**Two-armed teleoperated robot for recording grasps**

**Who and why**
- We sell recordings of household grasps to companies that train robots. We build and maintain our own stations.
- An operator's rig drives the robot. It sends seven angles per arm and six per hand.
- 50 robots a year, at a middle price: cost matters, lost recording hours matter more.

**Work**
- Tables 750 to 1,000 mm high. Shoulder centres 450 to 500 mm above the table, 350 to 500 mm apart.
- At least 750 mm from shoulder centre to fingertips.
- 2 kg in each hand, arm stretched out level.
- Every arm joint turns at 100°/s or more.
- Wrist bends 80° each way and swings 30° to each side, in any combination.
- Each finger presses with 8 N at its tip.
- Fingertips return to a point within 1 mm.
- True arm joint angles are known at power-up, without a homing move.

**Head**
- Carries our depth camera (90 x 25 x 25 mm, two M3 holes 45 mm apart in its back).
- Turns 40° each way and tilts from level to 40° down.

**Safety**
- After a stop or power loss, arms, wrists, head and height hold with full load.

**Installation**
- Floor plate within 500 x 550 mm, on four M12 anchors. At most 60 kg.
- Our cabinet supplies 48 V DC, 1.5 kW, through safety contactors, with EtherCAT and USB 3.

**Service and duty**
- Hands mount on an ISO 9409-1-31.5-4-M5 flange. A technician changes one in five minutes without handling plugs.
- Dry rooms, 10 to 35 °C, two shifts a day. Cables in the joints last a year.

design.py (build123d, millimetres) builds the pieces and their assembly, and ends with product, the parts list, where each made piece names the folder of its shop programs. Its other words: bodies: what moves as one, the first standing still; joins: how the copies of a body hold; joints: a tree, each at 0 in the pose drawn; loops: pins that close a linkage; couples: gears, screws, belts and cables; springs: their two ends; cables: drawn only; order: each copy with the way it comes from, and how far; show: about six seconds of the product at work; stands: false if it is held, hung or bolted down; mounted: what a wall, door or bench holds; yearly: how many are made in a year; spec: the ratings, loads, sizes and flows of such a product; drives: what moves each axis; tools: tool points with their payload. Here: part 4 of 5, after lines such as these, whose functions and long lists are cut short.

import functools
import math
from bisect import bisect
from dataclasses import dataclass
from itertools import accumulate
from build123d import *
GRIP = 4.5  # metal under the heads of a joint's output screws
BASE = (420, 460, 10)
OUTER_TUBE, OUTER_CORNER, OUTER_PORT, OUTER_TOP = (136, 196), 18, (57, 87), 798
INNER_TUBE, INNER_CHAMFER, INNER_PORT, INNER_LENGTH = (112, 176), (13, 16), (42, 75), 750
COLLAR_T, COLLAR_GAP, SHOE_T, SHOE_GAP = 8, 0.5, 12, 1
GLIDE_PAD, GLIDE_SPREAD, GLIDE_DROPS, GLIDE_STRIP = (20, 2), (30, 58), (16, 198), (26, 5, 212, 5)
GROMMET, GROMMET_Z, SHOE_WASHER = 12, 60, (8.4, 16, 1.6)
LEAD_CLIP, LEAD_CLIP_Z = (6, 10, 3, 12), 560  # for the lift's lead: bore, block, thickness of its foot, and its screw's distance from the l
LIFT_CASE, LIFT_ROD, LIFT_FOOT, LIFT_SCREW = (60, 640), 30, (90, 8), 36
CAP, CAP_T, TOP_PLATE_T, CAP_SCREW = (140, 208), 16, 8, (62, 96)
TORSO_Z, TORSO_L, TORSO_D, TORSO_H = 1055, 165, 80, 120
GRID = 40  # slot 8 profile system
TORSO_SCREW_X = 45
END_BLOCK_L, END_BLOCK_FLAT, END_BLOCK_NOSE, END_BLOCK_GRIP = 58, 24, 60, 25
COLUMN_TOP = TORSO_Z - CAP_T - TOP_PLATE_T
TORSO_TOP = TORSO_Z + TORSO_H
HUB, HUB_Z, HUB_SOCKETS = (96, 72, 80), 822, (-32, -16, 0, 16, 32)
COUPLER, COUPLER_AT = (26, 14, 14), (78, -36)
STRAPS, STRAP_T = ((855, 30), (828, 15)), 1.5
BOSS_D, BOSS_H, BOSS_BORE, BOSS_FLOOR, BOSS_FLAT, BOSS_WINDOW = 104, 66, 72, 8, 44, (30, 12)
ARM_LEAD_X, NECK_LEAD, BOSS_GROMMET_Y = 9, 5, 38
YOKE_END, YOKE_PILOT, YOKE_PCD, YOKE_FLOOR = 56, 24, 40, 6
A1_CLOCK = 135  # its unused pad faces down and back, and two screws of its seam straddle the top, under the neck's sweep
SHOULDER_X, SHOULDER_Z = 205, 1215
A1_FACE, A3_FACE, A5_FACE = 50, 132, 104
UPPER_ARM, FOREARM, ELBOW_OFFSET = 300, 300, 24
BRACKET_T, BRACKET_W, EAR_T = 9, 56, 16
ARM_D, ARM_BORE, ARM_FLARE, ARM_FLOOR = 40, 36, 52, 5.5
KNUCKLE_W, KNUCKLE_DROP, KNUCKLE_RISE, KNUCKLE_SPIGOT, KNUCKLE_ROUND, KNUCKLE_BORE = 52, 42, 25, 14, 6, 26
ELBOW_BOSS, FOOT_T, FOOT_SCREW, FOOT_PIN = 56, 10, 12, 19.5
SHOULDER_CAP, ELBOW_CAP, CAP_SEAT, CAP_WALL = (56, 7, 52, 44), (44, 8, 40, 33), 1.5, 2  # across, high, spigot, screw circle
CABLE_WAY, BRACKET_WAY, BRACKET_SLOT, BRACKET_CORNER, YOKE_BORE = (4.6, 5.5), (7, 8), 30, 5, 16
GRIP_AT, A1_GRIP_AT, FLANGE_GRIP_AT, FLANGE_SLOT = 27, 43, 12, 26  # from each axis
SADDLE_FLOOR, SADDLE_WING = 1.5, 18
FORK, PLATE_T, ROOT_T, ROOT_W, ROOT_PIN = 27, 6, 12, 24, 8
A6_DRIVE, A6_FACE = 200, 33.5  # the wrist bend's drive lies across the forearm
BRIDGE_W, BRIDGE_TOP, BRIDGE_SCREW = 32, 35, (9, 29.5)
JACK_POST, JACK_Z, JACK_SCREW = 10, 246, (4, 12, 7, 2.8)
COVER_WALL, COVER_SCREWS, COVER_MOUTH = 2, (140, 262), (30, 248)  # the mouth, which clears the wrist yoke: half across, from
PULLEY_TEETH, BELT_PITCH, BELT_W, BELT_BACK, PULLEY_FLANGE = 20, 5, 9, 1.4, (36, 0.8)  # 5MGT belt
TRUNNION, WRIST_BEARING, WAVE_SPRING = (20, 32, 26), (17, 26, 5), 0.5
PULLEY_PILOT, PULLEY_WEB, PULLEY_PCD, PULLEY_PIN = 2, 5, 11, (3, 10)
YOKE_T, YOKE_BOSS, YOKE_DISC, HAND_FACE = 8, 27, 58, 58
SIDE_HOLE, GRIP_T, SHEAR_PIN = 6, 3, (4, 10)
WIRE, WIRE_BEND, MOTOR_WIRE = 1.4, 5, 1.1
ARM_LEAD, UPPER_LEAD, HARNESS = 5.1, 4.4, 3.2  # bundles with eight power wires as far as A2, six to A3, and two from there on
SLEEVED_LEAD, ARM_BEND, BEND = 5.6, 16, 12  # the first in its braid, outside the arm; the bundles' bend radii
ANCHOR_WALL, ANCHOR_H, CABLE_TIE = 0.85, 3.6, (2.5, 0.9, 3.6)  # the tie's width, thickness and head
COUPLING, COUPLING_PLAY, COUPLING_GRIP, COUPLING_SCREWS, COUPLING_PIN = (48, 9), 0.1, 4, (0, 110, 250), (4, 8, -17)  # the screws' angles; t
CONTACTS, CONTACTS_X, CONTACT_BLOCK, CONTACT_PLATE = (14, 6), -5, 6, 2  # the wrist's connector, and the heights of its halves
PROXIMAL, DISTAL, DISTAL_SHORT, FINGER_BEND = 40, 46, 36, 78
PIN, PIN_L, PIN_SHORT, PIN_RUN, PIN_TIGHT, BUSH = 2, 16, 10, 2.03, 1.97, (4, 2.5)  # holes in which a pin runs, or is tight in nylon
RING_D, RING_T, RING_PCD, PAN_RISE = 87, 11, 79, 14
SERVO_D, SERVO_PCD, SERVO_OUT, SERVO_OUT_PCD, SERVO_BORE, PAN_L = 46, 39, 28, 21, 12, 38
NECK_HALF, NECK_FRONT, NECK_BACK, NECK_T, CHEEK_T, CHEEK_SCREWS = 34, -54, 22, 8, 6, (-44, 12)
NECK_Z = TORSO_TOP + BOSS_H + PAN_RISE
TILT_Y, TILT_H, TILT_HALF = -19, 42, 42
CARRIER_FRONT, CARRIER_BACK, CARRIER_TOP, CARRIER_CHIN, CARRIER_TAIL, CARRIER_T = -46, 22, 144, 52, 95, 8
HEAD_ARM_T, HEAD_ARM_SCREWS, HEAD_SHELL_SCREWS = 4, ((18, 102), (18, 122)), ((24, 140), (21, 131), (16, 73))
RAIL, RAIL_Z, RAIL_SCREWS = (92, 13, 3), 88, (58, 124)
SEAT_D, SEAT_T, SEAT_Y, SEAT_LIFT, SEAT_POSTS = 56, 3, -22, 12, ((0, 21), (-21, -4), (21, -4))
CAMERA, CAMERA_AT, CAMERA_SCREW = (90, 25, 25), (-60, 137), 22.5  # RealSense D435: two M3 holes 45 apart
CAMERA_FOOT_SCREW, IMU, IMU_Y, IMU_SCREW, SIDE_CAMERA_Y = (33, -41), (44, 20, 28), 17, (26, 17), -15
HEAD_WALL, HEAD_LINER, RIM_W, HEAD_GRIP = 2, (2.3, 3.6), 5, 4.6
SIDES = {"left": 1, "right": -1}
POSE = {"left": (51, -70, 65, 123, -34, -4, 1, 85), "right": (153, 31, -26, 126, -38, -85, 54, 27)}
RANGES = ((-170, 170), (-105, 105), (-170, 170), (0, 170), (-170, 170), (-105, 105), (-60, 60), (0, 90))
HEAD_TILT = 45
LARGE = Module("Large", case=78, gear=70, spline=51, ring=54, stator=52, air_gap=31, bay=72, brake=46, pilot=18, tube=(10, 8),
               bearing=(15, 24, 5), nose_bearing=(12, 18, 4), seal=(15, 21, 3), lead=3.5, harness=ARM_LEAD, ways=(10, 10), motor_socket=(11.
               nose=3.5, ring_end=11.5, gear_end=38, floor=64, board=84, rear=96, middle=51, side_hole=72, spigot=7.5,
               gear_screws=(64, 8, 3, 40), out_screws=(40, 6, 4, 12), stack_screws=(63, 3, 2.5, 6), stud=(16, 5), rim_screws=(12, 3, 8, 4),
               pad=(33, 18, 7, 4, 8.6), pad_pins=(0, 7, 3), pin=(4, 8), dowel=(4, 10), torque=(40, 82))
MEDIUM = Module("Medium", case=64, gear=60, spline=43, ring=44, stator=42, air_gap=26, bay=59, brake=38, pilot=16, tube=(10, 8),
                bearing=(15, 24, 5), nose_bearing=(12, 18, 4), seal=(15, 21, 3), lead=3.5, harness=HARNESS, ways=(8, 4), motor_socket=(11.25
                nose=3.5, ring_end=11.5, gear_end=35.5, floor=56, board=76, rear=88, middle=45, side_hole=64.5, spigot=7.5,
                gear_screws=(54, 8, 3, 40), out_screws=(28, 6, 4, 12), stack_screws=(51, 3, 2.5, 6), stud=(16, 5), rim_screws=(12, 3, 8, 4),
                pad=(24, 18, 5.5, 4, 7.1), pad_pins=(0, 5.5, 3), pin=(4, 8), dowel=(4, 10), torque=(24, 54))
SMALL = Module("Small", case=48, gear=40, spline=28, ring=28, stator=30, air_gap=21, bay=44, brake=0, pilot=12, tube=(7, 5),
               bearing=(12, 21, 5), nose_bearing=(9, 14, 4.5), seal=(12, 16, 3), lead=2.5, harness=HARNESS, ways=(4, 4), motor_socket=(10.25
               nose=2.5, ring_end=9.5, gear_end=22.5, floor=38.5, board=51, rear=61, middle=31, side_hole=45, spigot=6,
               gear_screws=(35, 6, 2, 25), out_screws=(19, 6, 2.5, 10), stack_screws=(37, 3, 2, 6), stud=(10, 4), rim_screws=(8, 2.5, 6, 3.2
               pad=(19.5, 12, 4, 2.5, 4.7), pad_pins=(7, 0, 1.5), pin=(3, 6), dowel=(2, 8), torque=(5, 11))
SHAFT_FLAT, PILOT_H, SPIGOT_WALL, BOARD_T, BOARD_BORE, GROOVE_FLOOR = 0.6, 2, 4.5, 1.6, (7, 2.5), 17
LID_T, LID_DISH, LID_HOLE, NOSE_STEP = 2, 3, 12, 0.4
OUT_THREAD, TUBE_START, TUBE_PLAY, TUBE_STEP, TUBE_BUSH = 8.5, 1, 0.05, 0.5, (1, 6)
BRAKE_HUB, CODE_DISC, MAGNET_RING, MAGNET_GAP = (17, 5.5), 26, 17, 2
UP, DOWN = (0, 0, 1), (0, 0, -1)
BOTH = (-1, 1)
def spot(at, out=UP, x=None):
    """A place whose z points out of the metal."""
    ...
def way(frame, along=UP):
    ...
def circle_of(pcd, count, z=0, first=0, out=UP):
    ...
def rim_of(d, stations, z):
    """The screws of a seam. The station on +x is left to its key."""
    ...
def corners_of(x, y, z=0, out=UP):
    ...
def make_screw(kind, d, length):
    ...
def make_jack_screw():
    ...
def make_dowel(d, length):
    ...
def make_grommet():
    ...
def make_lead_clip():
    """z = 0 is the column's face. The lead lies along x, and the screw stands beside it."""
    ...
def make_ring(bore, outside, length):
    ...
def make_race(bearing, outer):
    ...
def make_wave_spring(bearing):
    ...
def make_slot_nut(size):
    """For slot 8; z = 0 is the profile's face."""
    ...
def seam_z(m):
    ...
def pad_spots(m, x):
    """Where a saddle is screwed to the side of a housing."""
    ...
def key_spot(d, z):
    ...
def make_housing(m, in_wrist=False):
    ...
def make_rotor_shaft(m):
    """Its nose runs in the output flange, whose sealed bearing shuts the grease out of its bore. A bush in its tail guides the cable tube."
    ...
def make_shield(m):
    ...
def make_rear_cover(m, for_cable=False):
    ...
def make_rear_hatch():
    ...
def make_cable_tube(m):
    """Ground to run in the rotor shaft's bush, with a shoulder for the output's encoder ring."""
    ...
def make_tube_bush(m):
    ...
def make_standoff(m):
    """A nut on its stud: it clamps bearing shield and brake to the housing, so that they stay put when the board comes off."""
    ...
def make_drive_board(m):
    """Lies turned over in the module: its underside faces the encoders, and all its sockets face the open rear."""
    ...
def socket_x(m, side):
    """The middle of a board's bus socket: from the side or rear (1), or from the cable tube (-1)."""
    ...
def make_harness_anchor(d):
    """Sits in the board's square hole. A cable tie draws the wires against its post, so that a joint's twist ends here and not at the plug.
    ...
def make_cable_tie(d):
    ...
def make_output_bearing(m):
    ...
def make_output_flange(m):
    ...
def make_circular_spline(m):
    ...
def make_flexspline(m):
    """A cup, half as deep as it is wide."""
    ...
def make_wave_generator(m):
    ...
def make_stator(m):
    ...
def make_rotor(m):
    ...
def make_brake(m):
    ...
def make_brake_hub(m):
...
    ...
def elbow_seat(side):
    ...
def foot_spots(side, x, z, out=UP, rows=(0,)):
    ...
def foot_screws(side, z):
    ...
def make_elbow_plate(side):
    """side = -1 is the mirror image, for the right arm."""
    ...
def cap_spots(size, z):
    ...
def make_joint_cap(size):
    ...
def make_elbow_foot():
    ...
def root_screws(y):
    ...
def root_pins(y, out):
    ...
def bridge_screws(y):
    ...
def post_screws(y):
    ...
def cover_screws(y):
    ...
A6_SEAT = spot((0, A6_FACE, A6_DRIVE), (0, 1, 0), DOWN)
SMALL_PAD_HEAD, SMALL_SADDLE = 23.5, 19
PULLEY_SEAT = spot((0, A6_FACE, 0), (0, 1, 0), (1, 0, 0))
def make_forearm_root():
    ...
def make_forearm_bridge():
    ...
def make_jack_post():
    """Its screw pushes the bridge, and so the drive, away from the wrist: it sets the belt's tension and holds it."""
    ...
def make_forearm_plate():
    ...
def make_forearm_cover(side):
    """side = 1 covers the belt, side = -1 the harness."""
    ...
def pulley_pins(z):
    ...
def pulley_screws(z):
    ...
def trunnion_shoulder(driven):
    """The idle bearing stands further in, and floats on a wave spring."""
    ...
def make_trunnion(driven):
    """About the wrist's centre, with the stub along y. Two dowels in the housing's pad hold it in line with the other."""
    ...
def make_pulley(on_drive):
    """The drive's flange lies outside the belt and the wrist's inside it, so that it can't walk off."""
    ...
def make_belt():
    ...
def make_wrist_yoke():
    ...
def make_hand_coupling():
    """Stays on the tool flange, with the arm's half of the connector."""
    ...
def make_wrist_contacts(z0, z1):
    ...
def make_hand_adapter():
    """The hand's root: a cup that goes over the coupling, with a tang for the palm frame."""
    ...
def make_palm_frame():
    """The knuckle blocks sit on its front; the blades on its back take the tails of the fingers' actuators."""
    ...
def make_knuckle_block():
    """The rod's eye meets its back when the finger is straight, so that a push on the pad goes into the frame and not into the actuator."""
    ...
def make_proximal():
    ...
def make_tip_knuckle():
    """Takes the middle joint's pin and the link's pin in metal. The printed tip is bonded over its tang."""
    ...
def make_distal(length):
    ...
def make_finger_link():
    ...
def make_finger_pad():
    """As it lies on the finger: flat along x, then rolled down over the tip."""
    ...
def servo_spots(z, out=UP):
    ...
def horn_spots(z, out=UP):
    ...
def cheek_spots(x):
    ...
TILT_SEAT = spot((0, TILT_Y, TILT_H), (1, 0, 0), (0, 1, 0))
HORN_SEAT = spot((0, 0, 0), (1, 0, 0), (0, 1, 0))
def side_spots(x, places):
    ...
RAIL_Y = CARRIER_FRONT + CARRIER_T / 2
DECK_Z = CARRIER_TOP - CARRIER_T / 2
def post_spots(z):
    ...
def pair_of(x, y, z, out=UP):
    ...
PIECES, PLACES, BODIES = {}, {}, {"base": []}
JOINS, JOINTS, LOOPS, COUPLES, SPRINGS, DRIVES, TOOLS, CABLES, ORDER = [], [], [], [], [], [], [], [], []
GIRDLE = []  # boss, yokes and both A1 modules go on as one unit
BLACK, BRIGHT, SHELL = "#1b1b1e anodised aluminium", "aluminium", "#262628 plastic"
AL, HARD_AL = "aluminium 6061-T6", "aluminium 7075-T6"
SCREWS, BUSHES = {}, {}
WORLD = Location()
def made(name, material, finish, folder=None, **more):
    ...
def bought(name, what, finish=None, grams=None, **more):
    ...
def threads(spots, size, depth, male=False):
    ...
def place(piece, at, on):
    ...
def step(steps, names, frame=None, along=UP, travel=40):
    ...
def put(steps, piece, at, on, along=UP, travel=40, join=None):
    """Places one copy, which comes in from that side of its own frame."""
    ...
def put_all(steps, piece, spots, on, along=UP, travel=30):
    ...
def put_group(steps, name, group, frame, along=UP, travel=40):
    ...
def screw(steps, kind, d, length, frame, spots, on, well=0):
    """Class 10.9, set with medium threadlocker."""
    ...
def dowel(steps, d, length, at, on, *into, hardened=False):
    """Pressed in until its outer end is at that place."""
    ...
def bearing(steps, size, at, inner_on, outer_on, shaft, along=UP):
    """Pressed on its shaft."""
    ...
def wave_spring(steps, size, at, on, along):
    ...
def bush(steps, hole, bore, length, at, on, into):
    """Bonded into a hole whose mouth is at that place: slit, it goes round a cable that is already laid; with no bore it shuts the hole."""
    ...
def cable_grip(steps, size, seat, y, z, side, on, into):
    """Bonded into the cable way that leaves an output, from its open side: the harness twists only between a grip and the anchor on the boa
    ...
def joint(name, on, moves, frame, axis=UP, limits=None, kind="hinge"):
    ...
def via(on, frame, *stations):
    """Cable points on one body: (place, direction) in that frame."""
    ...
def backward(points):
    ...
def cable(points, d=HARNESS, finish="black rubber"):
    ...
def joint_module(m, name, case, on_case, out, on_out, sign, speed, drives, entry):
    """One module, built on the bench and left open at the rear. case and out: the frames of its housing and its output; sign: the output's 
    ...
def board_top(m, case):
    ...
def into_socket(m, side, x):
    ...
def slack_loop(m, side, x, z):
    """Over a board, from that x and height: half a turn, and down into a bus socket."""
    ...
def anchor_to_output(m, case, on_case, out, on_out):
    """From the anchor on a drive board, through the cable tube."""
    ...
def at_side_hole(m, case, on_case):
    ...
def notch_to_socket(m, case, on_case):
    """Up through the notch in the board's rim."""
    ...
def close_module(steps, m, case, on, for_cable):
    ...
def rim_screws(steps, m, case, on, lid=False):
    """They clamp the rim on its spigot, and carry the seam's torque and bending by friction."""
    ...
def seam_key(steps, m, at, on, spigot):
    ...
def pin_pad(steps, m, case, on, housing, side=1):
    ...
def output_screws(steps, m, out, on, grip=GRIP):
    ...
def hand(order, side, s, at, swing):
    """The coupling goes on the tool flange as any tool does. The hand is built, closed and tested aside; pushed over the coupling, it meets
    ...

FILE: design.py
def arm(side, s):
    q = POSE[side]
    names = [f"{side} {n}" for n in ("shoulder pitch", "shoulder roll", "arm twist", "elbow", "forearm twist", "wrist bend", "wrist side")]
    links = ["torso"] + [f"{side} {n}" for n in ("shoulder", "shoulder housing", "upper arm", "elbow link", "forearm", "wrist", "hand")]
    axes = [(0, 0, s), (0, 1, 0), (0, 0, s), (0, 1, 0), (0, 0, s), (0, 1, 0), (s, 0, 0)]
    shifts = [(0, 0, 0)] * 3 + [(ELBOW_OFFSET, 0, UPPER_ARM), (-ELBOW_OFFSET, 0, 0), (0, 0, FOREARM), (0, 0, 0)]
    f = [spot((s * SHOULDER_X, 0, SHOULDER_Z), (s, 0, 0), UP)]
    for k in range(7):
        f.append(f[k] * Pos(*shifts[k]) * Rot(*(q[k] * a for a in axes[k])))
        joint(names[k], links[k], links[k + 1], f[k + 1] * Pos(0, 0, {0: -A1_FACE, 2: A3_FACE, 4: A5_FACE}.get(k, 0)), axes[k], [limit - q[k] for limit in RANGES[k]])
    under, over = Rot(0, 0, 90 - 90 * s), Rot(0, 0, 90 + 90 * s)  # these turn +y to the arm's lower or upper side
    bracket, forearm, wrist = f[1] * under, f[5] * over, f[6] * over
    plate = f[4] * spot((0, -s * MEDIUM.middle, 0), (0, -s, 0), (s, 0, 0))
    knuckle = f[3] * Pos(ELBOW_OFFSET, 0, UPPER_ARM)
    case = [f[0] * A1_SEAT * Rot(0, 0, -s * A1_CLOCK), f[2] * spot((0, s * LARGE.middle, 0), (0, s, 0), UP), f[2] * Pos(0, 0, A3_FACE),
            knuckle * spot((0, -s * MEDIUM.middle, 0), (0, -s, 0), (-1, 0, 0)), f[4] * Pos(-ELBOW_OFFSET, 0, A5_FACE) * over, forearm * A6_SEAT, f[6] * A7_SEAT * under]
    out = [bracket * A1_SEAT, bracket * A2_SEAT, f[3] * Pos(0, 0, A3_FACE), plate * elbow_seat(s), forearm * Pos(0, 0, A5_FACE), case[5], f[7] * A7_SEAT]
    pulley = f"{side} wrist pulley"
    on_case = [links[0], links[2], links[2], links[3], links[4], links[5], links[6]]
    on_out = [links[1], links[1], links[3], links[4], links[5], pulley, links[7]]
    sizes, signs, speeds = [LARGE] * 2 + [MEDIUM] * 2 + [SMALL] * 3, [s, -s, s, -s, s, 1, s], [120] * 2 + [150] * 2 + [180] * 3
    entries = ("rear", "side") * 3 + ("trunnion",)
    modules, housings = zip(*(joint_module(sizes[k], pulley if k == 5 else names[k], case[k], on_case[k], out[k], on_out[k], signs[k], speeds[k], names[k], entries[k]) for k in range(7)))
    for k, pad in ((1, 1), (3, 1), (5, -1), (6, 1), (6, -1)):
        pin_pad(modules[k], sizes[k], case[k], on_case[k], housings[k], pad)

    def key(steps, k, spigot):
        seam_key(steps, sizes[k], case[k] * key_spot(sizes[k].bay, seam_z(sizes[k])), on_case[k], spigot)

    def close(k):
        """A rear cover goes on once both harnesses are on that board."""
        close_module(ORDER, sizes[k], case[k], on_case[k], k == 5)

    # shoulder
    yoke = put(GIRDLE, made("Shoulder yoke", AL, BLACK), case[0], "torso")
    bush(GIRDLE, YOKE_BORE, SLEEVED_LEAD, GRIP_T, case[0] * Pos(0, 0, YOKE_FLOOR - YOKE_DEPTH), "torso", yoke)
    screw(GIRDLE, "Cap", 5, 14, case[0], yoke_spots(YOKE_FLOOR - YOKE_DEPTH), "torso")
    key(GIRDLE, 0, yoke)
    put_group(GIRDLE, names[0], modules[0], case[0])
    rim_screws(GIRDLE, LARGE, case[0], "torso")
    bench, grips = [], (BRACKET_WAY[1] / 2, EAR_T - BRACKET_WAY[1] / 2)
    ear = put(bench, made("Shoulder bracket", HARD_AL, BLACK), bracket, links[1])
    for seat, y, z, open_side in zip(out, (A1_GRIP_AT, GRIP_AT), grips, (1, -1)):
        cable_grip(bench, "Wide", seat, y, z, open_side, links[1], ear)
    put_group(ORDER, f"{side} shoulder bracket", bench, bracket)
    output_screws(ORDER, LARGE, out[0], links[1])
    put_group(ORDER, names[1], modules[1], case[1], DOWN, 15)
    output_screws(ORDER, LARGE, out[1], links[1])
    put(ORDER, made("Shoulder cap", AL, BLACK), out[1] * Pos(0, 0, EAR_T), links[1], UP, 10)
    screw(ORDER, "Cap", 2.5, 10, out[1], cap_spots(SHOULDER_CAP, EAR_T + GRIP), links[1], 4)
    saddle, saddle_hole = put(ORDER, made("Twist saddle", AL, BLACK), case[2], links[2]), (0, s * (LARGE.middle - LARGE.side_hole), -MEDIUM.rear - SADDLE_FLOOR)
    bush(ORDER, SIDE_HOLE, UPPER_LEAD, 3.5, case[2] * Pos(*saddle_hole), links[2], saddle)
    screw(ORDER, "Cap", 4, 16, case[2], saddle_spots(-MEDIUM.rear - SADDLE_FLOOR), links[2])
    put(modules[2], made("Pad cover", "PA12", SHELL), case[2], links[2], (1, 0, 0), 15)
    screw(modules[2], "Button", 4, 12, case[2], pad_cover_screws(), links[2])
    key(ORDER, 2, saddle)
    put_group(ORDER, names[2], modules[2], case[2])
    rim_screws(ORDER, MEDIUM, case[2], links[2])
    close(1)

    # upper arm and elbow
    put(ORDER, made("Upper arm", AL, BLACK), out[2], links[3])
    output_screws(ORDER, MEDIUM, out[2], links[3], ARM_FLOOR)
    bench = []
    wrap = put(bench, made("Elbow knuckle", AL, BLACK), knuckle, links[3])
    mouth = (-ELBOW_OFFSET, 0, -KNUCKLE_DROP - KNUCKLE_SPIGOT)
    bush(bench, KNUCKLE_BORE, HARNESS, 4, knuckle * spot(mouth, DOWN), links[3], wrap)
    seam_key(bench, MEDIUM, out[2] * key_spot(ARM_BORE, ARM_SEAM), links[3], wrap)
    put_group(ORDER, f"{side} elbow knuckle", bench, knuckle)
    screw(ORDER, "Button", 3, 6, out[2], rim_of(ARM_D - 0.6, MEDIUM.rim_screws[0], ARM_SEAM), links[3])
    put_group(ORDER, names[3], modules[3], knuckle, (1, 0, 0))
    screw(ORDER, "Cap", 4, 14, case[3], pad_spots(MEDIUM, MEDIUM.case / 2), links[3])
    finish = BRIGHT if s > 0 else BLACK
    bench = []
    cheek = put(bench, made(f"{side.title()} elbow plate", HARD_AL, finish), plate, links[4])
    cable_grip(bench, "Narrow", out[3], GRIP_AT, CABLE_WAY[1] / 2, 1, links[4], cheek)
    put_group(ORDER, f"{side} elbow plate", bench, plate)
    output_screws(ORDER, MEDIUM, out[3], links[4])
    put(ORDER, made(f"{side.title()} elbow cap", AL, finish, "elbow_cap"), out[3] * Pos(0, 0, BRACKET_T), links[4], UP, 10)
    screw(ORDER, "Cap", 2.5, 10, out[3], cap_spots(ELBOW_CAP, BRACKET_T + GRIP), links[4], 4)
    bench = []
    foot = put(bench, made("Elbow foot", AL, BLACK), case[4], links[4])
    key(bench, 4, foot)
    bush(bench, SIDE_HOLE, HARNESS, 2, case[4] * spot((0, MEDIUM.middle - 10, FOOT_Z - A5_FACE + 0.3), (0, 1, 0)), links[4], foot)
    for at in foot_spots(s, FOOT_PIN, 4):
        dowel(bench, *SHEAR_PIN, plate * at, links[4], foot)
    put_group(modules[4], f"{side} elbow foot", bench, case[4], DOWN, 15)
    rim_screws(modules[4], SMALL, case[4], links[4])
    off_its_pins = [[reach * v for v in way(frame, along)] for frame, along, reach in ((plate, DOWN, 6), (case[4], UP, 40))]
    ORDER.extend([{"group": names[4], "steps": modules[4]}, {"put": ["@" + names[4]], "path": off_its_pins}])
    screw(ORDER, "Cap", 5, 14, plate, foot_screws(s, GRIP), links[4])
    close(3)

    # forearm and wrist
    root = put(ORDER, made("Forearm root", AL, BLACK), forearm, links[5])
    output_screws(ORDER, SMALL, out[4], links[5])
    bush(ORDER, SMALL.pilot, SMALL.tube[1], ROOT_T - PILOT_H, out[4] * Pos(0, 0, ROOT_T), links[5], root)  # only a guide: the wires twist on to the next module
    for at in root_pins(FORK + 4, 1) + root_pins(-FORK - 4, -1):
        dowel(ORDER, *SHEAR_PIN, forearm * at, links[5], root)
    put(modules[5], made("Forearm bridge", AL, BLACK), forearm, links[5])
    screw(modules[5], "Cap", 2.5, 8, case[5], pad_spots(SMALL, -SMALL_PAD_HEAD), links[5])
    stubs = {}
    for y, piece in ((1, "Driven trunnion"), (-1, "Idle trunnion")):
        stubs[y] = put(modules[6], made(piece, HARD_AL, BLACK), wrist * Rot(0, 0, 90 - 90 * y), links[6], (0, 1, 0))
        screw(modules[6], "Cap", 2.5, 8, case[6], pad_spots(SMALL, -y * SMALL_PAD_HEAD), links[6])
        seat = wrist * spot((0, y * trunnion_shoulder(y > 0), 0), (0, y, 0))
        bearing(modules[6], WRIST_BEARING, seat, links[6], links[5], stubs[y])
    bush(modules[6], SIDE_HOLE, HARNESS, 5, seat * Pos(0, 0, 3.5), links[6], stubs[-1])
    put(ORDER, made("Forearm plate", AL, BLACK), forearm * Rot(0, 0, 180), links[5], (0, 1, 0), 15)
    screw(ORDER, "Button", 5, 14, forearm, root_screws(-FORK - PLATE_T), links[5])
    put_group(ORDER, names[5], modules[5], case[5], UP, 70)
    screw(ORDER, "Button", 4, 12, forearm, bridge_screws(-FORK - PLATE_T), links[5])
    close(5)
    bench = []
    put(bench, made("Jack post", AL, BLACK), forearm, links[5])
    screw(bench, "Hex", *JACK_SCREW[:2], forearm, [spot((0, 0, A6_DRIVE + BRIDGE_TOP + JACK_SCREW[3]), DOWN)], links[5])
    put_group(ORDER, f"{side} belt jack", bench, forearm, (0, 1, 0), 60)
    screw(ORDER, "Button", 4, 12, forearm, post_screws(-FORK - PLATE_T), links[5])
    wave_spring(ORDER, WRIST_BEARING, seat * Pos(0, 0, WRIST_BEARING[2]), links[5], DOWN)
    put_group(ORDER, names[6], modules[6], forearm, (0, 1, 0), 20)
    put(ORDER, "Forearm plate", forearm, links[5], (0, 1, 0), 20)
    screw(ORDER, "Button", 5, 14, forearm, root_screws(FORK + PLATE_T), links[5])
    screw(ORDER, "Button", 4, 12, forearm, bridge_screws(FORK + PLATE_T) + post_screws(FORK + PLATE_T), links[5])
    close(6)
    hub = wrist * PULLEY_SEAT
    driven = put(ORDER, made("Wrist pulley", HARD_AL, BRIGHT), hub, links[6], UP, 15)
    for at in pulley_pins(PULLEY_PILOT + PULLEY_WEB):
        dowel(ORDER, *PULLEY_PIN, hub * at, links[6], stubs[1], driven)
    screw(ORDER, "Cap", 2.5, 10, hub, pulley_screws(PULLEY_PILOT + PULLEY_WEB), links[6])
    belt = put(ORDER, bought("Wrist belt", "high-torque polyurethane timing belt 300-5MGT, 9 wide, carbon cord", "black rubber", 11, material="rubber"),
               case[5] * Pos((A6_DRIVE - FOREARM) / 2, 0, PULLEY_FLANGE[1] + 0.1), links[5], UP, 15)
    driver = put(ORDER, made("Drive pulley", HARD_AL, BRIGHT), case[5], pulley, UP, 15)
    output_screws(ORDER, SMALL, case[5], pulley)  # only now the jack draws the belt taut, and the bridge's four screws are tightened
    joint(pulley, links[5], pulley, case[5])
    COUPLES.insert(0, {"follows": pulley, "drive": names[5], "between": [driver, driven], "belt": belt})
    for y, piece in ((1, "Belt cover"), (-1, "Harness cover")):
        put(ORDER, made(piece, "PA12", SHELL), forearm, links[5], (0, y, 0), 45)
        screw(ORDER, "Button", 3, 8, forearm, cover_screws(y * (FORK + PLATE_T + 3)), links[5], 17)

    # tool flange and hand
    palm, bench = f[7] * Pos(0, 0, HAND_FACE) * Rot(0, 0, 90 * s), []
    yoke = put(bench, made("Wrist yoke", HARD_AL, BLACK), f[7], links[7])
    flange = f[7] * Pos(0, 0, HAND_FACE - YOKE_T) * Rot(0, 0, -90)
    cable_grip(bench, "Narrow", flange, FLANGE_GRIP_AT, CABLE_WAY[1] / 2, -1, links[7], yoke)
    cable_grip(bench, "Narrow", out[6], YOKE_BOSS / 2 + GRIP_T, YOKE_T - CABLE_WAY[1] / 2, -1, links[7], yoke)
    put_group(ORDER, f"{side} wrist yoke", bench, out[6], UP, 8)
    screw(ORDER, "Cap", 2.5, 14, out[6], circle_of(*SMALL.out_screws[:2], YOKE_T), links[7])
    hand(ORDER, side, s, palm, q[7])

    # Harness, from board to board. Its crimped contacts pass the bores one after the other, and then click into the housing of a keyed, latched plug.
    # Each length is plugged first where a spigot will shut it in, and is drawn through to a module whose rear cover is still off.
    # In a joint the wires lie side by side, with no lay and no sleeve, and twist between two holds: 1350 degrees a metre at most, which shears a strand by 0.06%.
    through = [anchor_to_output(sizes[k], case[k], on_case[k], out[k], on_out[k]) for k in range(7)]
    over_board = lambda k, *stations: via(on_case[k], board_top(sizes[k], case[k]), *stations)
    side_hole = {k: at_side_hole(sizes[k], case[k], on_case[k]) for k in (1, 3, 5)}
    for k in (0, 1, 2, 3, 4, 6):
        cable(over_board(k, ((0, 0, ANCHOR_H), UP), *slack_loop(sizes[k], -1, 0, ANCHOR_H + WIRE_BEND)), WIRE)
    for k, hole in side_hole.items():
        cable(hole + notch_to_socket(sizes[k], case[k], on_case[k]), WIRE)

    in_yoke = via("torso", case[0], ((0, 0, YOKE_FLOOR - YOKE_DEPTH), UP))
    cable(via("torso", WORLD, *ARM_LEAD_RUNS[s], *window_run(s * ARM_LEAD_X), ((s * 19, 15, WINDOW_Z + 5), (s * 0.7, -0.6, 0.55)), ((s * 33, 4, SHOULDER_Z - 6), (s * 0.7, -0.45, 0.65))) + in_yoke, SLEEVED_LEAD)
    cable(in_yoke + over_board(0, *slack_loop(LARGE, 1, 0, 14)), WIRE)
    way_out = lambda k, first, grip, z: via(on_out[k], out[k], ((0, *first), (0, 1, 0)), ((0, grip, z), (0, 1, 0)), ((0, grip + GRIP_T, z), (0, 1, 0)))
    corner = via(links[1], out[0], ((0, LARGE.middle + grips[1] - ARM_BEND, grips[0]), (0, 1, 0)))
    up_the_ear = through[1] + via(links[1], out[1], ((0, -1.3, grips[1] - ARM_BEND), UP)) + way_out(1, (ARM_BEND - 1.3, grips[1]), GRIP_AT, grips[1])
    cable(through[0] + way_out(0, (ARM_BEND - 1.3, ARM_BEND - 9), A1_GRIP_AT, grips[0]) + corner + backward(up_the_ear), ARM_LEAD)
    in_saddle = via(links[2], case[2], (saddle_hole, UP))
    cable(backward(side_hole[1]) + in_saddle, UPPER_LEAD)
    onward = into_socket(MEDIUM, 1, socket_x(MEDIUM, 1) - 1) if s > 0 else slack_loop(MEDIUM, 1, WIRE_BEND, 6)
    cable(in_saddle + over_board(2, ((3, s * 16, 6.3), (0.5, -s, 0)), *onward), WIRE)
    lane = s * (MEDIUM.side_hole - MEDIUM.middle)
    cable(through[2] + via(links[3], knuckle, (mouth, UP), ((-ELBOW_OFFSET, 0, mouth[2] + 5), UP), ((-31, lane * 0.43, -30), (-0.6, s * 1.1, 0.8)), ((-37.3, lane, -9.3), UP),
                                 ((1 - MEDIUM.case / 2, lane, 0), (1, 0, 0.4))))
    lane = A5_FACE - FOOT_Z - 0.3
    in_foot = via(links[4], case[4], ((0, MEDIUM.middle - 9, -lane), (0, -1, 0)), ((0, MEDIUM.middle - 12, -lane), (0, -1, 0)))
    cable(through[3] + way_out(3, (BEND - 3, 3.8), GRIP_AT, CABLE_WAY[1] / 2) + in_foot)
    cable(in_foot[1:] + via(links[4], case[4], ((0, 17, -lane), (0, -1, 0))) + over_board(4, *slack_loop(SMALL, 1, 2, 11)), WIRE)
    cable(through[4] + via(links[5], forearm, ((0, 0, A5_FACE + ROOT_T + 4), UP)) + side_hole[5])
    outside, groove = -FORK - PLATE_T - 3.8, GROOVE_FLOOR + 1.8  # this length lies flat under the forearm's cover
    cable(backward(via(links[5], case[5], ((0, 0, -SMALL.rear - LID_T / 2), UP)) + over_board(5, *slack_loop(SMALL, -1, 0, 4.4)))
          + via(links[5], forearm, ((0, outside, A6_DRIVE + 8), UP), ((0, outside, A6_DRIVE + BRIDGE_SCREW[1]), UP), ((8, outside, COVER_SCREWS[1] - 4), UP), ((0, outside, FOREARM - 7), UP))
          + via(links[6], case[6], *[((groove + x, 0, -SMALL.middle), (-1, 0, 0)) for x in (11, 5)], ((groove, 0, -SMALL.middle - 5), DOWN), ((groove, 0, -SMALL.shield), DOWN))
          + notch_to_socket(SMALL, case[6], links[6]), WIRE)
    lane = SMALL.middle + YOKE_T - CABLE_WAY[1] / 2
    in_flange = via(links[7], flange, *[((0, FLANGE_GRIP_AT + y, CABLE_WAY[1] / 2), (0, -1, 0)) for y in (GRIP_T, 0)])
    cable(through[6] + via(links[7], f[7], ((lane, 0, BEND - 2.8), UP), ((lane, 0, 27), UP), ((31.5, 0, 39), (-0.6, 0, 1))) + in_flange, finish="red rubber")
    cable(in_flange[1:] + via(links[7], palm, ((CONTACTS_X + 1, -s * 3, -3.6), (-0.5, s, 0.8)), ((CONTACTS_X, 0, COUPLING[1] - CONTACT_BLOCK), UP)), WIRE, "red rubber")


HUB_Y, HUB_TOP = (INNER_TUBE[1] + HUB[1]) / 2, HUB_Z + HUB[2] + 10
WINDOW_Z = TORSO_TOP + BOSS_FLOOR + 1 + BOSS_WINDOW[1] / 2
ARM_LEAD_RUNS = {1: [((32, HUB_Y + 14, HUB_TOP), UP), ((58, HUB_Y + 14, 965), UP), ((58, HUB_Y + 8, 1030), (0, -0.2, 1)), ((14, 80, TORSO_TOP - 10), (-0.3, -0.5, 1))],
                 -1: [((-16, HUB_Y - 14, HUB_TOP), UP), ((-14, HUB_Y - 4, TORSO_Z), UP), ((-8, 80, TORSO_TOP - 10), (0, -0.3, 1))]}


def window_run(x):
    return [((x, y, WINDOW_Z), (0, -1, 0)) for y in (BOSS_D / 2 + 2, BOSS_GROMMET_Y - 1)]

def pedestal():
    lift = "inline lift actuator 24 V 90 W, 2000 N, 300 mm stroke, self-locking lead screw, with absolute position sensor, limit switches and CAN driver"
    foot = COLUMN_TOP - INNER_LENGTH
    put(ORDER, made("Base plate", "mild steel S235", "dark grey paint"), WORLD, "base")
    pair = [place(bought("Lift actuator", lift, BRIGHT, 2400), Pos(0, 0, BASE[2]), "base"),
            place(bought("Lift actuator rod", lift, "steel", 700, threads=threads([WORLD], 8, 22)), Pos(0, 0, COLUMN_TOP), "torso")]
    step(ORDER, pair, WORLD)
    screw(ORDER, "Cap", 6, 16, WORLD, corners_of(LIFT_SCREW, LIFT_SCREW, BASE[2] + LIFT_FOOT[1]), "base")
    put(ORDER, made("Outer column", "aluminium 6063-T6", BRIGHT), Pos(0, 0, BASE[2]), "base", UP, COLUMN_TOP)
    screw(ORDER, "Flat", 6, 25, WORLD, corners_of(*OUTER_PORT, 0, DOWN), "base")
    put(ORDER, bought("Grommet", "rubber grommet for a 12 mm hole", "black rubber", 1, material="rubber"), spot((0, OUTER_TUBE[1] / 2, GROMMET_Z), (0, -1, 0)), "base", DOWN, 15, ("Outer column-1", "snap"))
    clip = spot((0, OUTER_TUBE[1] / 2, LEAD_CLIP_Z), (0, 1, 0), (1, 0, 0))
    put(ORDER, bought("Lead clip", "nylon screw-on clip for a 6 mm cable", "black plastic", 1.3, material="PA6"), clip, "base", UP, 20)
    screw(ORDER, "Button", 3, 6, clip, [Pos(0, -LEAD_CLIP[3], LEAD_CLIP[2])], "base")
    bench = []
    column = put(bench, made("Inner column", "aluminium 6063-T6", BRIGHT), Pos(0, 0, foot), "torso")
    put(bench, made("Glide shoe", "acetal (POM)", "white plastic"), Pos(0, 0, foot - SHOE_T), "torso", DOWN)
    put_all(bench, bought("Shoe washer", "ISO7089 M8"), corners_of(*INNER_PORT, foot - SHOE_T, DOWN), "torso")
    screw(bench, "Cap", 8, 30, WORLD, corners_of(*INNER_PORT, foot - SHOE_T - SHOE_WASHER[2], DOWN), "torso")
    put_group(ORDER, "inner column", bench, WORLD, UP, INNER_LENGTH + 30)
    bench = []
    collar = put(bench, made("Column collar", "PA12", "#b9b7b0 plastic"), Pos(0, 0, OUTER_TOP), "base")
    for at in strip_spots(OUTER_TOP):
        put(bench, made("Glide strip", "PA12", "#b9b7b0 plastic"), at, "base", (1, 0, 0), 10, (collar, "glue"))
    put_all(bench, bought("Glide pad", "steel-backed PTFE slide disc 20 x 2", "steel", 4.5), glide_spots(INNER_TUBE, OUTER_TOP), "base", DOWN, 10)
    put_group(ORDER, "column collar", bench, WORLD, UP, COLUMN_TOP - OUTER_TOP + GLIDE_STRIP[2] + 10)
    for k in range(2):  # each is set to 0.1 N m, about 100 N on its pad, with the column plumb
        screw(ORDER, "Set", 5, (OUTER_TUBE[k] - INNER_TUBE[k]) // 2 - GLIDE_PAD[1], WORLD, glide_spots(OUTER_TUBE, OUTER_TOP)[k::2], "base")
    screw(ORDER, "Flat", 6, 25, WORLD, corners_of(*OUTER_PORT, OUTER_TOP + COLLAR_T), "base")
    put(ORDER, made("Column top", AL, BRIGHT), Pos(0, 0, COLUMN_TOP), "torso")
    screw(ORDER, "Flat", 8, 25, Pos(0, 0, COLUMN_TOP + TOP_PLATE_T), corners_of(*INNER_PORT) + [WORLD], "torso")
    joint("lift", "base", "torso", Pos(0, 0, OUTER_TOP), UP, (0, 300), "slide")
    DRIVES.append({"joint": "lift", "by": pair, "rated": 2000, "peak": 2000, "speed": 20, "brake": True})

    bench, middle = [], Pos(0, 0, TORSO_Z + TORSO_H / 2)
    put(bench, made("Torso profile", "aluminium 6063-T6", BRIGHT), middle, "torso")
    for size, x, z, turn in ((8, TORSO_SCREW_X, TORSO_Z, 180), (6, GRID / 2, TORSO_TOP, 0)):
        nut = bought(f"Slot nut M{size}", f"T-slot nut, slot 8, M{size}", "zinc steel", 10, threads=threads([Pos(0, 0, -1.5)], size, 9.5))
        put_all(bench, nut, [Pos(i * x, j * GRID / 2, z) * Rot(turn, 0, 90 - 90 * i) for i in BOTH for j in BOTH], "torso", (1, 0, 0), 80)
    put(bench, made("Cap plate", AL, BRIGHT), Pos(0, 0, TORSO_Z - CAP_T), "torso", DOWN)
    screw(bench, "Cap", 8, 16, WORLD, corners_of(TORSO_SCREW_X, GRID / 2, TORSO_Z - CAP_T + 10.5, DOWN), "torso")
    for s in BOTH:
        end = middle * Rot(0, 0, 90 - 90 * s) * Pos(TORSO_L / 2, 0, 0)
        put(bench, made("End block", AL, BRIGHT), end, "torso", (1, 0, 0))
        screw(bench, "Cap", 8, 40, end, core_spots(END_BLOCK_GRIP), "torso")
    put_group(ORDER, "torso block", bench, WORLD)
    screw(ORDER, "Button", 6, 16, WORLD, corners_of(*CAP_SCREW, COLUMN_TOP, DOWN), "torso")
    boss = put(GIRDLE, made("Boss", AL, "polished aluminium"), Pos(0, 0, TORSO_TOP), "torso")
    put(GIRDLE, made("Boss grommet", "rubber NBR", "black rubber"), spot((0, BOSS_GROMMET_Y, WINDOW_Z), (0, 1, 0), (1, 0, 0)), "torso", UP, 20, (boss, "glue"))
    put_group(ORDER, "shoulder girdle", GIRDLE, WORLD)
    screw(ORDER, "Cap", 6, 16, WORLD, corners_of(GRID / 2, GRID / 2, TORSO_TOP + BOSS_FLOOR - 2), "torso")

    put(ORDER, bought("Power hub", "fused power distributor 48 V 30 A with 24 V 15 A converter, USB 3 port and EtherCAT to CAN gateway", "black plastic", 550), Pos(0, HUB_Y, HUB_Z), "torso", (0, 1, 0))
    for z, width in STRAPS:
        strap = place(bought(f"Strap {width}", f"hook-and-loop cinch strap, {width} wide", "black fabric", width / 2, material="fabric"), Pos(0, 0, z), "torso")
        ORDER.append({"put": [strap], "in_place": "wound"})
        JOINS.append([strap, column, "tie"])  # cinched round column and hub, and closed by its hooks
    over_cap = [((0, HUB_Y - 14, HUB_TOP), UP), ((6, HUB_Y - 12, 1048), UP), ((28, 84, 1070), (1, -0.6, -0.1)), ((64, 92, 1062), (1, 0.6, -0.2)),
                ((110, 110, 1010), (0.5, 0, -1)), ((130, 112, 940), DOWN), ((126, 120, 860), (-0.1, 0.15, -1))]
    in_clip = [((x, (OUTER_TUBE[1] + LEAD_CLIP[1]) / 2, LEAD_CLIP_Z), (-1, 0, 0)) for x in (5, -5)]
    slack = [((126, 120, 450), DOWN), ((81, 117, 405), (-1, 0, 0)), ((36, 112, 450), UP), ((36, 108, 524), UP), *in_clip,
             ((-36, 108, 524), DOWN), ((0, 138, 84), DOWN)]  # a hanging loop, for the lift's whole stroke
    cable(via("torso", WORLD, *over_cap) + via("base", WORLD, *slack, ((0, OUTER_TUBE[1] / 2 + 20, GROMMET_Z), (0, -1, 0)), ((0, LIFT_CASE[0] / 2, GROMMET_Z), (0, -1, 0))), 6)


def head():
    ring = Pos(0, 0, TORSO_TOP + BOSS_H)
    neck = Pos(0, 0, NECK_Z)
    pivot = neck * Pos(0, TILT_Y, TILT_H)
    tilted, bench = pivot * Rot(HEAD_TILT, 0, 0), []
    unit = "hollow-shaft servo actuator 24 V 30 W, 50:1, 6 N m, with encoder and driver"
    put(bench, made("Neck ring", AL, "#c8141c anodised aluminium"), ring, "torso")
    pan = [place(bought("Pan servo", unit, BLACK, 190, threads=threads(servo_spots(0), 3, 7.5)), ring, "torso"),
           place(bought("Pan servo output", unit, "steel", 60, threads=threads(horn_spots(PAN_RISE), 3, 7.5)), ring, "neck")]
    step(bench, pan, ring, DOWN)
    screw(bench, "Cap", 3, 10, ring, servo_spots(GRIP), "torso")
    put_group(ORDER, "neck pan", bench, ring, UP, 50)
    screw(ORDER, "Cap", 3, 10, ring, circle_of(RING_PCD, 4, GRIP, 45), "torso")
    base = put(ORDER, made("Neck base", AL, BRIGHT), neck, "neck")
    bush(ORDER, SERVO_BORE, 9, NECK_T, neck * Pos(0, 0, NECK_T), "neck", base)
    screw(ORDER, "Cap", 3, 10, neck, horn_spots(GRIP), "neck")
    unit, bench = f"double-ended {unit}, and a spring-applied holding brake", []
    tilt = [place(bought("Tilt servo", unit, BLACK, 260, threads=threads(servo_spots(NECK_HALF) + servo_spots(-NECK_HALF, DOWN), 3, 7.5)), neck * TILT_SEAT, "neck"),
            place(bought("Tilt servo output", unit, "blackened steel", 90, threads=threads(horn_spots(TILT_HALF) + horn_spots(-TILT_HALF, DOWN), 3, 7.5)), tilted * HORN_SEAT, "head")]
    step(bench, tilt)
    for s in BOTH:
        put(bench, made("Neck cheek", AL, BRIGHT), neck * Pos(s * (NECK_HALF + CHEEK_T / 2) - CHEEK_T / 2, 0, 0), "neck", (s, 0, 0))
        screw(bench, "Button", 3, 12, neck * TILT_SEAT, servo_spots(s * (NECK_HALF + CHEEK_T), (0, 0, s)), "neck")
    put_group(ORDER, "neck tilt", bench, neck)
    screw(ORDER, "Button", 3, 12, neck, cheek_spots(NECK_HALF + CHEEK_T) + cheek_spots(-NECK_HALF - CHEEK_T), "neck")

    bench = []
    put(bench, made("Sensor carrier", AL, "#34312e anodised aluminium"), tilted, "head")
    put(bench, bought("Inertial sensor", "inertial measurement unit with a self-powered three-port USB 3 hub, 24 V in, 5 V 3 A out", "dark grey plastic", 45), tilted * Pos(0, 0, CARRIER_TOP), "head")
    screw(bench, "Button", 3, 8, tilted, pair_of(*IMU_SCREW, CARRIER_TOP + 2), "head")
    eye, lens = [], tilted * Pos(0, *CAMERA_AT)
    put(eye, made("Camera bracket", AL, BRIGHT), tilted, "head")
    unit = "stereo depth camera 90 x 25 x 25, USB 3, 5 V 0.7 A"
    step(eye, [place(bought("Depth camera", unit, BRIGHT, 68, threads=threads(pair_of(CAMERA_SCREW, 0, 0, (0, 1, 0)), 3, 4)), lens, "head"),
               place(bought("Depth camera window", unit, "black plastic", 4), lens, "head")], lens, (0, -1, 0))
    screw(eye, "Button", 3, 8, lens, pair_of(CAMERA_SCREW, 5, 0, (0, 1, 0)), "head")
    put_group(bench, "camera", eye, tilted)
    screw(bench, "Button", 3, 12, tilted, pair_of(*CAMERA_FOOT_SCREW, CARRIER_TOP + 5), "head")
    put_all(bench, bought("Spacer 12", "round spacer sleeve for M3, 12 long", BRIGHT, 0.7), [tilted * p for p in post_spots(CARRIER_TOP)], "head")
    put(bench, made("Scanner seat", AL, BRIGHT), tilted * Pos(0, SEAT_Y, CARRIER_TOP + SEAT_LIFT), "head")
    screw(bench, "Cap", 3, 20, tilted, post_spots(CARRIER_TOP + SEAT_LIFT + SEAT_T), "head")
    stud = threads([WORLD], 4, 8, male=True)
    for s in BOTH:
        put(bench, made("Sensor rail", AL, BRIGHT), tilted * Pos(s * (TILT_HALF + RAIL[2] / 2) - RAIL[2] / 2, 0, 0), "head", (s, 0, 0))
        screw(bench, "Button", 3, 8, tilted, side_spots(s * (TILT_HALF + RAIL[2]), [(RAIL_Y, z) for z in RAIL_SCREWS]), "head")
        put(bench, bought("Side camera", "wide-angle button camera 20 mm, USB, M4 stud", BRIGHT, 12, threads=stud), tilted * spot((s * TILT_HALF, SIDE_CAMERA_Y, DECK_Z), (s, 0, 0)), "head")
        put(bench, made("Head arm", AL, BRIGHT), tilted * Pos(s * (TILT_HALF + HEAD_ARM_T / 2) - HEAD_ARM_T / 2, 0, 0), "head", (s, 0, 0))
        screw(bench, "Button", 3, 12, tilted, side_spots(s * (TILT_HALF + HEAD_ARM_T), HEAD_ARM_SCREWS), "head")
    liner = put(bench, made("Head liner", "PA12", "black plastic"), pivot, "head", (0, 1, -0.6), 200)
    for side, s in SIDES.items():
        put(bench, made(f"{side.title()} head shell", "PA12", "#e4e0d6 paint"), pivot, "head", (s, 0, 0), 90)
    put(bench, made("Face rim", "PA12", "#b3202a paint"), pivot, "head", (0, -1, 0), 150, (liner, "glue"))
    screw(bench, "Button", 3, 8, tilted, [p for s in BOTH for p in side_spots(s * (TILT_HALF + HEAD_ARM_T + HEAD_GRIP), HEAD_SHELL_SCREWS)], "head", 30)
    put_group(ORDER, "head", bench, WORLD, (0, -1, 0.4), 120)
    screw(ORDER, "Button", 3, 10, tilted * HORN_SEAT, [p for s in BOTH for p in horn_spots(s * (TILT_HALF + HEAD_ARM_T), (0, 0, s))], "head")
    joint("neck pan", "torso", "neck", ring, UP, (-50, 50))
    joint("neck tilt", "neck", "head", pivot, (1, 0, 0), (-57, 3))
    DRIVES.extend({"joint": name, "by": pair, "rated": 3, "peak": 6, "speed": 90, "brake": pair is tilt} for name, pair in (("neck pan", pan), ("neck tilt", tilt)))

    put(ORDER, bought("USB coupler", "USB 3 inline coupler with adhesive pad", "white plastic", 10), Pos(*COUPLER_AT, TORSO_TOP), "torso", (0, -1, 0), 30, ("Torso profile-1", "glue"))
    servo_z, lead_z = TORSO_TOP + BOSS_H - PAN_L, TORSO_TOP + COUPLER[2] / 2
    ports = IMU_Y + IMU[1] / 2
    cable(via("torso", WORLD, ((16, HUB_Y + 14, HUB_TOP), UP), ((32, HUB_Y + 20, 955), UP), ((-2, HUB_Y + 14, 1030), (-0.2, -0.2, 1)), ((0, 80, TORSO_TOP - 10), (0, -0.4, 1)),
              *window_run(0), ((0, 18, servo_z), (0, -0.3, 1))), NECK_LEAD)
    cable(via("torso", WORLD, ((19, 0, servo_z), DOWN), ((10.5, 0, servo_z - 9), (-1, 0, 0)), ((2, 0, servo_z), UP)) + via("neck", neck, ((2, 0, NECK_T), UP), ((2, -6, TILT_H - 19), (0, -0.5, 1))), 2.5)
    cable(via("neck", neck, ((14, TILT_Y + SERVO_D / 2, TILT_H), (0, 1, 0.3)))
          + via("head", tilted, ((12, 32, 50), UP), ((16, ports + 14, CARRIER_TOP - 8), UP), ((16, ports, CARRIER_TOP + 8), (0, -1, 0))), 3)
    cable(via("head", tilted, ((-20, CAMERA_AT[0], CAMERA_AT[1] - 10), (0, 1, -0.3)), ((-20, -54, 108), DOWN), ((-15, CARRIER_FRONT + 4, 92), (0, 1, 0)),
              ((-10, CARRIER_BACK, CARRIER_TAIL - 5), (0, 1, 0.3)), ((-10, ports + 12, CARRIER_TOP - 6), UP), ((-10, ports, CARRIER_TOP + 8), (0, -1, 0))), 3.5)
    for s in BOTH:
        cable(via("head", tilted, ((s * (TILT_HALF + 8), SIDE_CAMERA_Y + 6, DECK_Z + 8), (0, 0.6, 0.8)), ((s * IMU[0] / 2, IMU_Y, CARRIER_TOP + 14), (-s, 0, 0))), 2)
    cable(via("head", tilted, ((6, ports, CARRIER_TOP + 8), (0, 1, 0)), ((6, ports + 14, CARRIER_TOP - 8), DOWN), ((0, 32, 50), DOWN))
          + via("neck", neck, ((-2, 18, TILT_H - 8), DOWN), ((-2, 0, 2), DOWN))
          + via("torso", WORLD, ((-2, 0, servo_z + 2), DOWN), ((0, -16, WINDOW_Z), (0, -1, 0)), ((0, -46, WINDOW_Z), (0, -1, 0)), ((30, -58, WINDOW_Z + 2), (1, 0.2, 0)), ((COUPLER_AT[0] - COUPLER[0] / 2, COUPLER_AT[1], lead_z), (1, 0, 0))), 4, "white rubber")
    cable(via("torso", WORLD, ((COUPLER_AT[0] + COUPLER[0] / 2, COUPLER_AT[1], lead_z), (1, 0, 0)), ((108, -46, TORSO_TOP + 4), (0, -1, 0)), ((70, -62, TORSO_TOP + 2), (-1, 0, 0)),
                ((20, -62, TORSO_TOP + 4), (-1, 0, 0)), ((-14, -62, TORSO_TOP - 30), (-0.4, 0, -1)),
                ((-52, -62, TORSO_Z + 14), (-1, 0, -0.9)), ((-70, -64, TORSO_Z + 4), (-1, 0, -0.4)), ((-82, -66, TORSO_Z - 20), DOWN), ((-70, -40, 930), (0, 1, -0.5)), ((-68, 90, 945), (0.2, 1, 0.2)), ((-32, HUB_Y - 14, HUB_TOP), DOWN)), 4, "white rubber")


pedestal()
for side, s in SIDES.items():
    arm(side, s)
head()


def copies(name, piece=None):
    piece = piece or make_screw(*SCREWS[name])
    return [at * piece for at in PLACES[name]]


if __name__ == "__main__":
    assembly = Compound(children=[
        *copies("Base plate", make_base_plate()),  # Base plate
        *copies("Lift actuator", make_lift_case()),  # Lift actuator
        *copies("Lift actuator rod", make_lift_rod()),  # Lift actuator rod
        *copies("Outer column", make_outer_tube()),  # Outer column
        *copies("Grommet", make_grommet()),  # Grommet
        *copies("Lead clip", make_lead_clip()),  # Lead clip
        *copies("Inner column", make_inner_tube()),  # Inner column
        *copies("Glide shoe", make_glide_shoe()),  # Glide shoe
        *copies("Shoe washer", make_ring(*SHOE_WASHER)),  # Shoe washer
        *copies("Column collar", make_column_collar()),  # Column collar
        *copies("Glide strip", make_glide_strip()),  # Glide strip
        *copies("Glide pad", make_ring(0, *GLIDE_PAD)),  # Glide pad
        *copies("Column top", make_column_top()),  # Column top
        *copies("Torso profile", make_torso_profile()),  # Torso profile
        *copies("Slot nut M8", make_slot_nut(8)),  # Slot nut M8
        *copies("Slot nut M6", make_slot_nut(6)),  # Slot nut M6
        *copies("Cap plate", make_cap_plate()),  # Cap plate
        *copies("End block", make_end_block()),  # End block
        *copies("Boss", make_boss()),  # Boss
        *copies("Boss grommet", make_boss_grommet()),  # Boss grommet
        *copies("Power hub", make_power_hub()),  # Power hub
        *copies("Strap 30", make_strap(30)),  # Strap 30
        *copies("Strap 15", make_strap(15)),  # Strap 15
        *copies("Large rotor shaft", make_rotor_shaft(LARGE)),  # Large rotor shaft
        *copies("Large rotor", make_rotor(LARGE)),  # Large rotor
        *copies("Bearing 6802 inner ring", make_race(LARGE.bearing, outer=False)),  # Bearing 6802 inner ring
        *copies("Bearing 6802 outer ring", make_race(LARGE.bearing, outer=True)),  # Bearing 6802 outer ring
        *copies("Tube bush 10", make_tube_bush(LARGE)),  # Tube bush 10
        *copies("Large housing", make_housing(LARGE)),  # Large housing
        *copies("Shaft seal 15", make_ring(*LARGE.seal)),  # Shaft seal 15
        *copies("Large stator", make_stator(LARGE)),  # Large stator
        *copies("Wave spring 24", make_wave_spring(LARGE.bearing)),  # Wave spring 24
        *copies("Large bearing shield", make_shield(LARGE)),  # Large bearing shield
        *copies("Grommet 5x3.5x2.5", make_ring(*BUSHES["Grommet 5x3.5x2.5"])),  # Grommet 5x3.5x2.5
        *copies("Large brake", make_brake(LARGE)),  # Large brake
        *copies("Large brake disc", make_brake_disc(LARGE)),  # Large brake disc
        *copies("Large brake hub", make_brake_hub(LARGE)),  # Large brake hub
        *copies("Code disc 14", make_code_disc(LARGE)),  # Code disc 14
        *copies("Large wave generator", make_wave_generator(LARGE)),  # Large wave generator
        *copies("Bearing 6701 inner ring", make_race(LARGE.nose_bearing, outer=False)),  # Bearing 6701 inner ring
        *copies("Bearing 6701 outer ring", make_race(LARGE.nose_bearing, outer=True)),  # Bearing 6701 outer ring
        *copies("Large output bearing", make_output_bearing(LARGE)),  # Large output bearing
        *copies("Large output flange", make_output_flange(LARGE)),  # Large output flange
        *copies("Large circular spline", make_circular_spline(LARGE)),  # Large circular spline
        *copies("Large flexspline", make_flexspline(LARGE)),  # Large flexspline
        *copies("Dowel 4x10", make_dowel(4, 10)),  # Dowel 4x10
        *copies("Large cable tube", make_cable_tube(LARGE)),  # Large cable tube
        *copies("Output encoder ring 10", make_ring(LARGE.tube[0] - TUBE_STEP, MAGNET_RING, LARGE.magnet)),  # Output encoder ring 10
        *copies("Standoff 15", make_standoff(LARGE)),  # Standoff 15
        *copies("Large drive board", make_drive_board(LARGE)),  # Large drive board
        *copies("Wide harness anchor", make_harness_anchor(ARM_LEAD)),  # Wide harness anchor
        *copies("Wide cable tie", make_cable_tie(ARM_LEAD)),  # Wide cable tie
        *copies("Blanking plug", make_ring(*BUSHES["Blanking plug"])),  # Blanking plug
        *copies("Grommet 6x4.4x2", make_ring(*BUSHES["Grommet 6x4.4x2"])),  # Grommet 6x4.4x2
        *copies("Medium rotor shaft", make_rotor_shaft(MEDIUM)),  # Medium rotor shaft
        *copies("Medium rotor", make_rotor(MEDIUM)),  # Medium rotor
        *copies("Medium housing", make_housing(MEDIUM)),  # Medium housing
        *copies("Medium stator", make_stator(MEDIUM)),  # Medium stator
        *copies("Medium bearing shield", make_shield(MEDIUM)),  # Medium bearing shield
        *copies("Medium brake", make_brake(MEDIUM)),  # Medium brake
        *copies("Medium brake disc", make_brake_disc(MEDIUM)),  # Medium brake disc
        *copies("Medium brake hub", make_brake_hub(MEDIUM)),  # Medium brake hub
        *copies("Medium wave generator", make_wave_generator(MEDIUM)),  # Medium wave generator
        *copies("Medium output bearing", make_output_bearing(MEDIUM)),  # Medium output bearing
        *copies("Medium output flange", make_output_flange(MEDIUM)),  # Medium output flange
        *copies("Medium circular spline", make_circular_spline(MEDIUM)),  # Medium circular spline
        *copies("Medium flexspline", make_flexspline(MEDIUM)),  # Medium flexspline
        *copies("Medium cable tube", make_cable_tube(MEDIUM)),  # Medium cable tube
        *copies("Medium drive board", make_drive_board(MEDIUM)),  # Medium drive board
        *copies("Narrow harness anchor", make_harness_anchor(HARNESS)),  # Narrow harness anchor
        *copies("Narrow cable tie", make_cable_tie(HARNESS)),  # Narrow cable tie
        *copies("Grommet 6x3.2x2", make_ring(*BUSHES["Grommet 6x3.2x2"])),  # Grommet 6x3.2x2
        *copies("Grommet 6x3.2x5", make_ring(*BUSHES["Grommet 6x3.2x5"])),  # Grommet 6x3.2x5
        *copies("Small rotor shaft", make_rotor_shaft(SMALL)),  # Small rotor shaft
        *copies("Small rotor", make_rotor(SMALL)),  # Small rotor
        *copies("Bearing 6801 inner ring", make_race(SMALL.bearing, outer=False)),  # Bearing 6801 inner ring
        *copies("Bearing 6801 outer ring", make_race(SMALL.bearing, outer=True)),  # Bearing 6801 outer ring
        *copies("Tube bush 7", make_tube_bush(SMALL)),  # Tube bush 7
        *copies("Small housing", make_housing(SMALL)),  # Small housing
        *copies("Shaft seal 12", make_ring(*SMALL.seal)),  # Shaft seal 12
        *copies("Small stator", make_stator(SMALL)),  # Small stator
        *copies("Wave spring 21", make_wave_spring(SMALL.bearing)),  # Wave spring 21
        *copies("Small bearing shield", make_shield(SMALL)),  # Small bearing shield
        *copies("Grommet 4x2.5x2.5", make_ring(*BUSHES["Grommet 4x2.5x2.5"])),  # Grommet 4x2.5x2.5
        *copies("Code disc 11", make_code_disc(SMALL)),  # Code disc 11
        *copies("Small wave generator", make_wave_generator(SMALL)),  # Small wave generator
        *copies("Bearing 679 inner ring", make_race(SMALL.nose_bearing, outer=False)),  # Bearing 679 inner ring
        *copies("Bearing 679 outer ring", make_race(SMALL.nose_bearing, outer=True)),  # Bearing 679 outer ring
        *copies("Small output bearing", make_output_bearing(SMALL)),  # Small output bearing
        *copies("Small output flange", make_output_flange(SMALL)),  # Small output flange
        *copies("Small circular spline", make_circular_spline(SMALL)),  # Small circular spline
        *copies("Small flexspline", make_flexspline(SMALL)),  # Small flexspline
        *copies("Dowel 2x8", make_dowel(2, 8)),  # Dowel 2x8
        *copies("Small cable tube", make_cable_tube(SMALL)),  # Small cable tube
        *copies("Output encoder ring 7", make_ring(SMALL.tube[0] - TUBE_STEP, MAGNET_RING, SMALL.magnet)),  # Output encoder ring 7
        *copies("Standoff 10", make_standoff(SMALL)),  # Standoff 10
        *copies("Small drive board", make_drive_board(SMALL)),  # Small drive board
        *copies("Wrist housing", make_housing(SMALL, in_wrist=True)),  # Wrist housing
        *copies("Dowel 4x8", make_dowel(4, 8)),  # Dowel 4x8
        *copies("Dowel 3x6", make_dowel(3, 6)),  # Dowel 3x6
        *copies("Shoulder yoke", make_shoulder_yoke()),  # Shoulder yoke
        *copies("Grommet 16x5.6x3", make_ring(*BUSHES["Grommet 16x5.6x3"])),  # Grommet 16x5.6x3
        *copies("Dowel 4x6", make_dowel(4, 6)),  # Dowel 4x6
        *copies("Shoulder bracket", make_shoulder_bracket()),  # Shoulder bracket
        *copies("Wide cable grip", make_cable_grip(BRACKET_WAY, ARM_LEAD)),  # Wide cable grip
        *copies("Shoulder cap", make_joint_cap(SHOULDER_CAP)),  # Shoulder cap
        *copies("Twist saddle", make_twist_saddle()),  # Twist saddle
        *copies("Grommet 6x4.4x3.5", make_ring(*BUSHES["Grommet 6x4.4x3.5"])),  # Grommet 6x4.4x3.5
        *copies("Pad cover", make_pad_cover()),  # Pad cover
        *copies("Large rear cover", make_rear_cover(LARGE)),  # Large rear cover
        *copies("Rear hatch", make_rear_hatch()),  # Rear hatch
        *copies("Upper arm", make_upper_arm()),  # Upper arm
        *copies("Elbow knuckle", make_elbow_knuckle()),  # Elbow knuckle
        *copies("Grommet 26x3.2x4", make_ring(*BUSHES["Grommet 26x3.2x4"])),  # Grommet 26x3.2x4
        *copies("Left elbow plate", make_elbow_plate(1)),  # Left elbow plate
        *copies("Narrow cable grip", make_cable_grip(CABLE_WAY, HARNESS)),  # Narrow cable grip
        *copies("Left elbow cap", make_joint_cap(ELBOW_CAP)),  # Left elbow cap
        *copies("Elbow foot", make_elbow_foot()),  # Elbow foot
        *copies("Medium rear cover", make_rear_cover(MEDIUM)),  # Medium rear cover
        *copies("Forearm root", make_forearm_root()),  # Forearm root
        *copies("Grommet 12x5x10", make_ring(*BUSHES["Grommet 12x5x10"])),  # Grommet 12x5x10
        *copies("Forearm bridge", make_forearm_bridge()),  # Forearm bridge
        *copies("Driven trunnion", make_trunnion(True)),  # Driven trunnion
        *copies("Bearing 6803 inner ring", make_race(WRIST_BEARING, outer=False)),  # Bearing 6803 inner ring
        *copies("Bearing 6803 outer ring", make_race(WRIST_BEARING, outer=True)),  # Bearing 6803 outer ring
        *copies("Idle trunnion", make_trunnion(False)),  # Idle trunnion
        *copies("Forearm plate", make_forearm_plate()),  # Forearm plate
        *copies("Open rear cover", make_rear_cover(SMALL, for_cable=True)),  # Open rear cover
        *copies("Grommet 12x3.2x2", make_ring(*BUSHES["Grommet 12x3.2x2"])),  # Grommet 12x3.2x2
        *copies("Jack post", make_jack_post()),  # Jack post
        *copies("Hex screw M4x12", make_jack_screw()),  # Hex screw M4x12
        *copies("Wave spring 26", make_wave_spring(WRIST_BEARING)),  # Wave spring 26
        *copies("Small rear cover", make_rear_cover(SMALL)),  # Small rear cover
        *copies("Wrist pulley", make_pulley(False)),  # Wrist pulley
        *copies("Dowel 3x10", make_dowel(3, 10)),  # Dowel 3x10
        *copies("Wrist belt", make_belt()),  # Wrist belt
        *copies("Drive pulley", make_pulley(True)),  # Drive pulley
        *copies("Belt cover", make_forearm_cover(1)),  # Belt cover
        *copies("Harness cover", make_forearm_cover(-1)),  # Harness cover
        *copies("Wrist yoke", make_wrist_yoke()),  # Wrist yoke
        *copies("Hand coupling", make_hand_coupling()),  # Hand coupling
        *copies("Wrist connector", make_wrist_contacts(COUPLING[1] - CONTACT_BLOCK, COUPLING[1])),  # Wrist connector
        *copies("Hand connector", make_wrist_contacts(COUPLING[1], COUPLING[1] + CONTACT_PLATE)),  # Hand connector
        *copies("Hand adapter", make_hand_adapter()),  # Hand adapter
        *copies("Dowel 5x10", make_dowel(5, 10)),  # Dowel 5x10
        *copies("Palm frame", make_palm_frame()),  # Palm frame
        *copies("Dowel 3x8", make_dowel(3, 8)),  # Dowel 3x8
        *copies("Tip knuckle", make_tip_knuckle()),  # Tip knuckle
        *copies("Fingertip", make_distal(DISTAL)),  # Fingertip
        *copies("Finger pad", make_finger_pad()),  # Finger pad
        *copies("Finger link", make_finger_link()),  # Finger link
        *copies("Dowel 2x10", make_dowel(2, 10)),  # Dowel 2x10
        *copies("Knuckle block", make_knuckle_block()),  # Knuckle block
        *copies("Finger segment", make_proximal()),  # Finger segment
        *copies("Finger bush", make_ring(PIN_RUN, BUSH[0] + 0.06, BUSH[1])),  # Finger bush
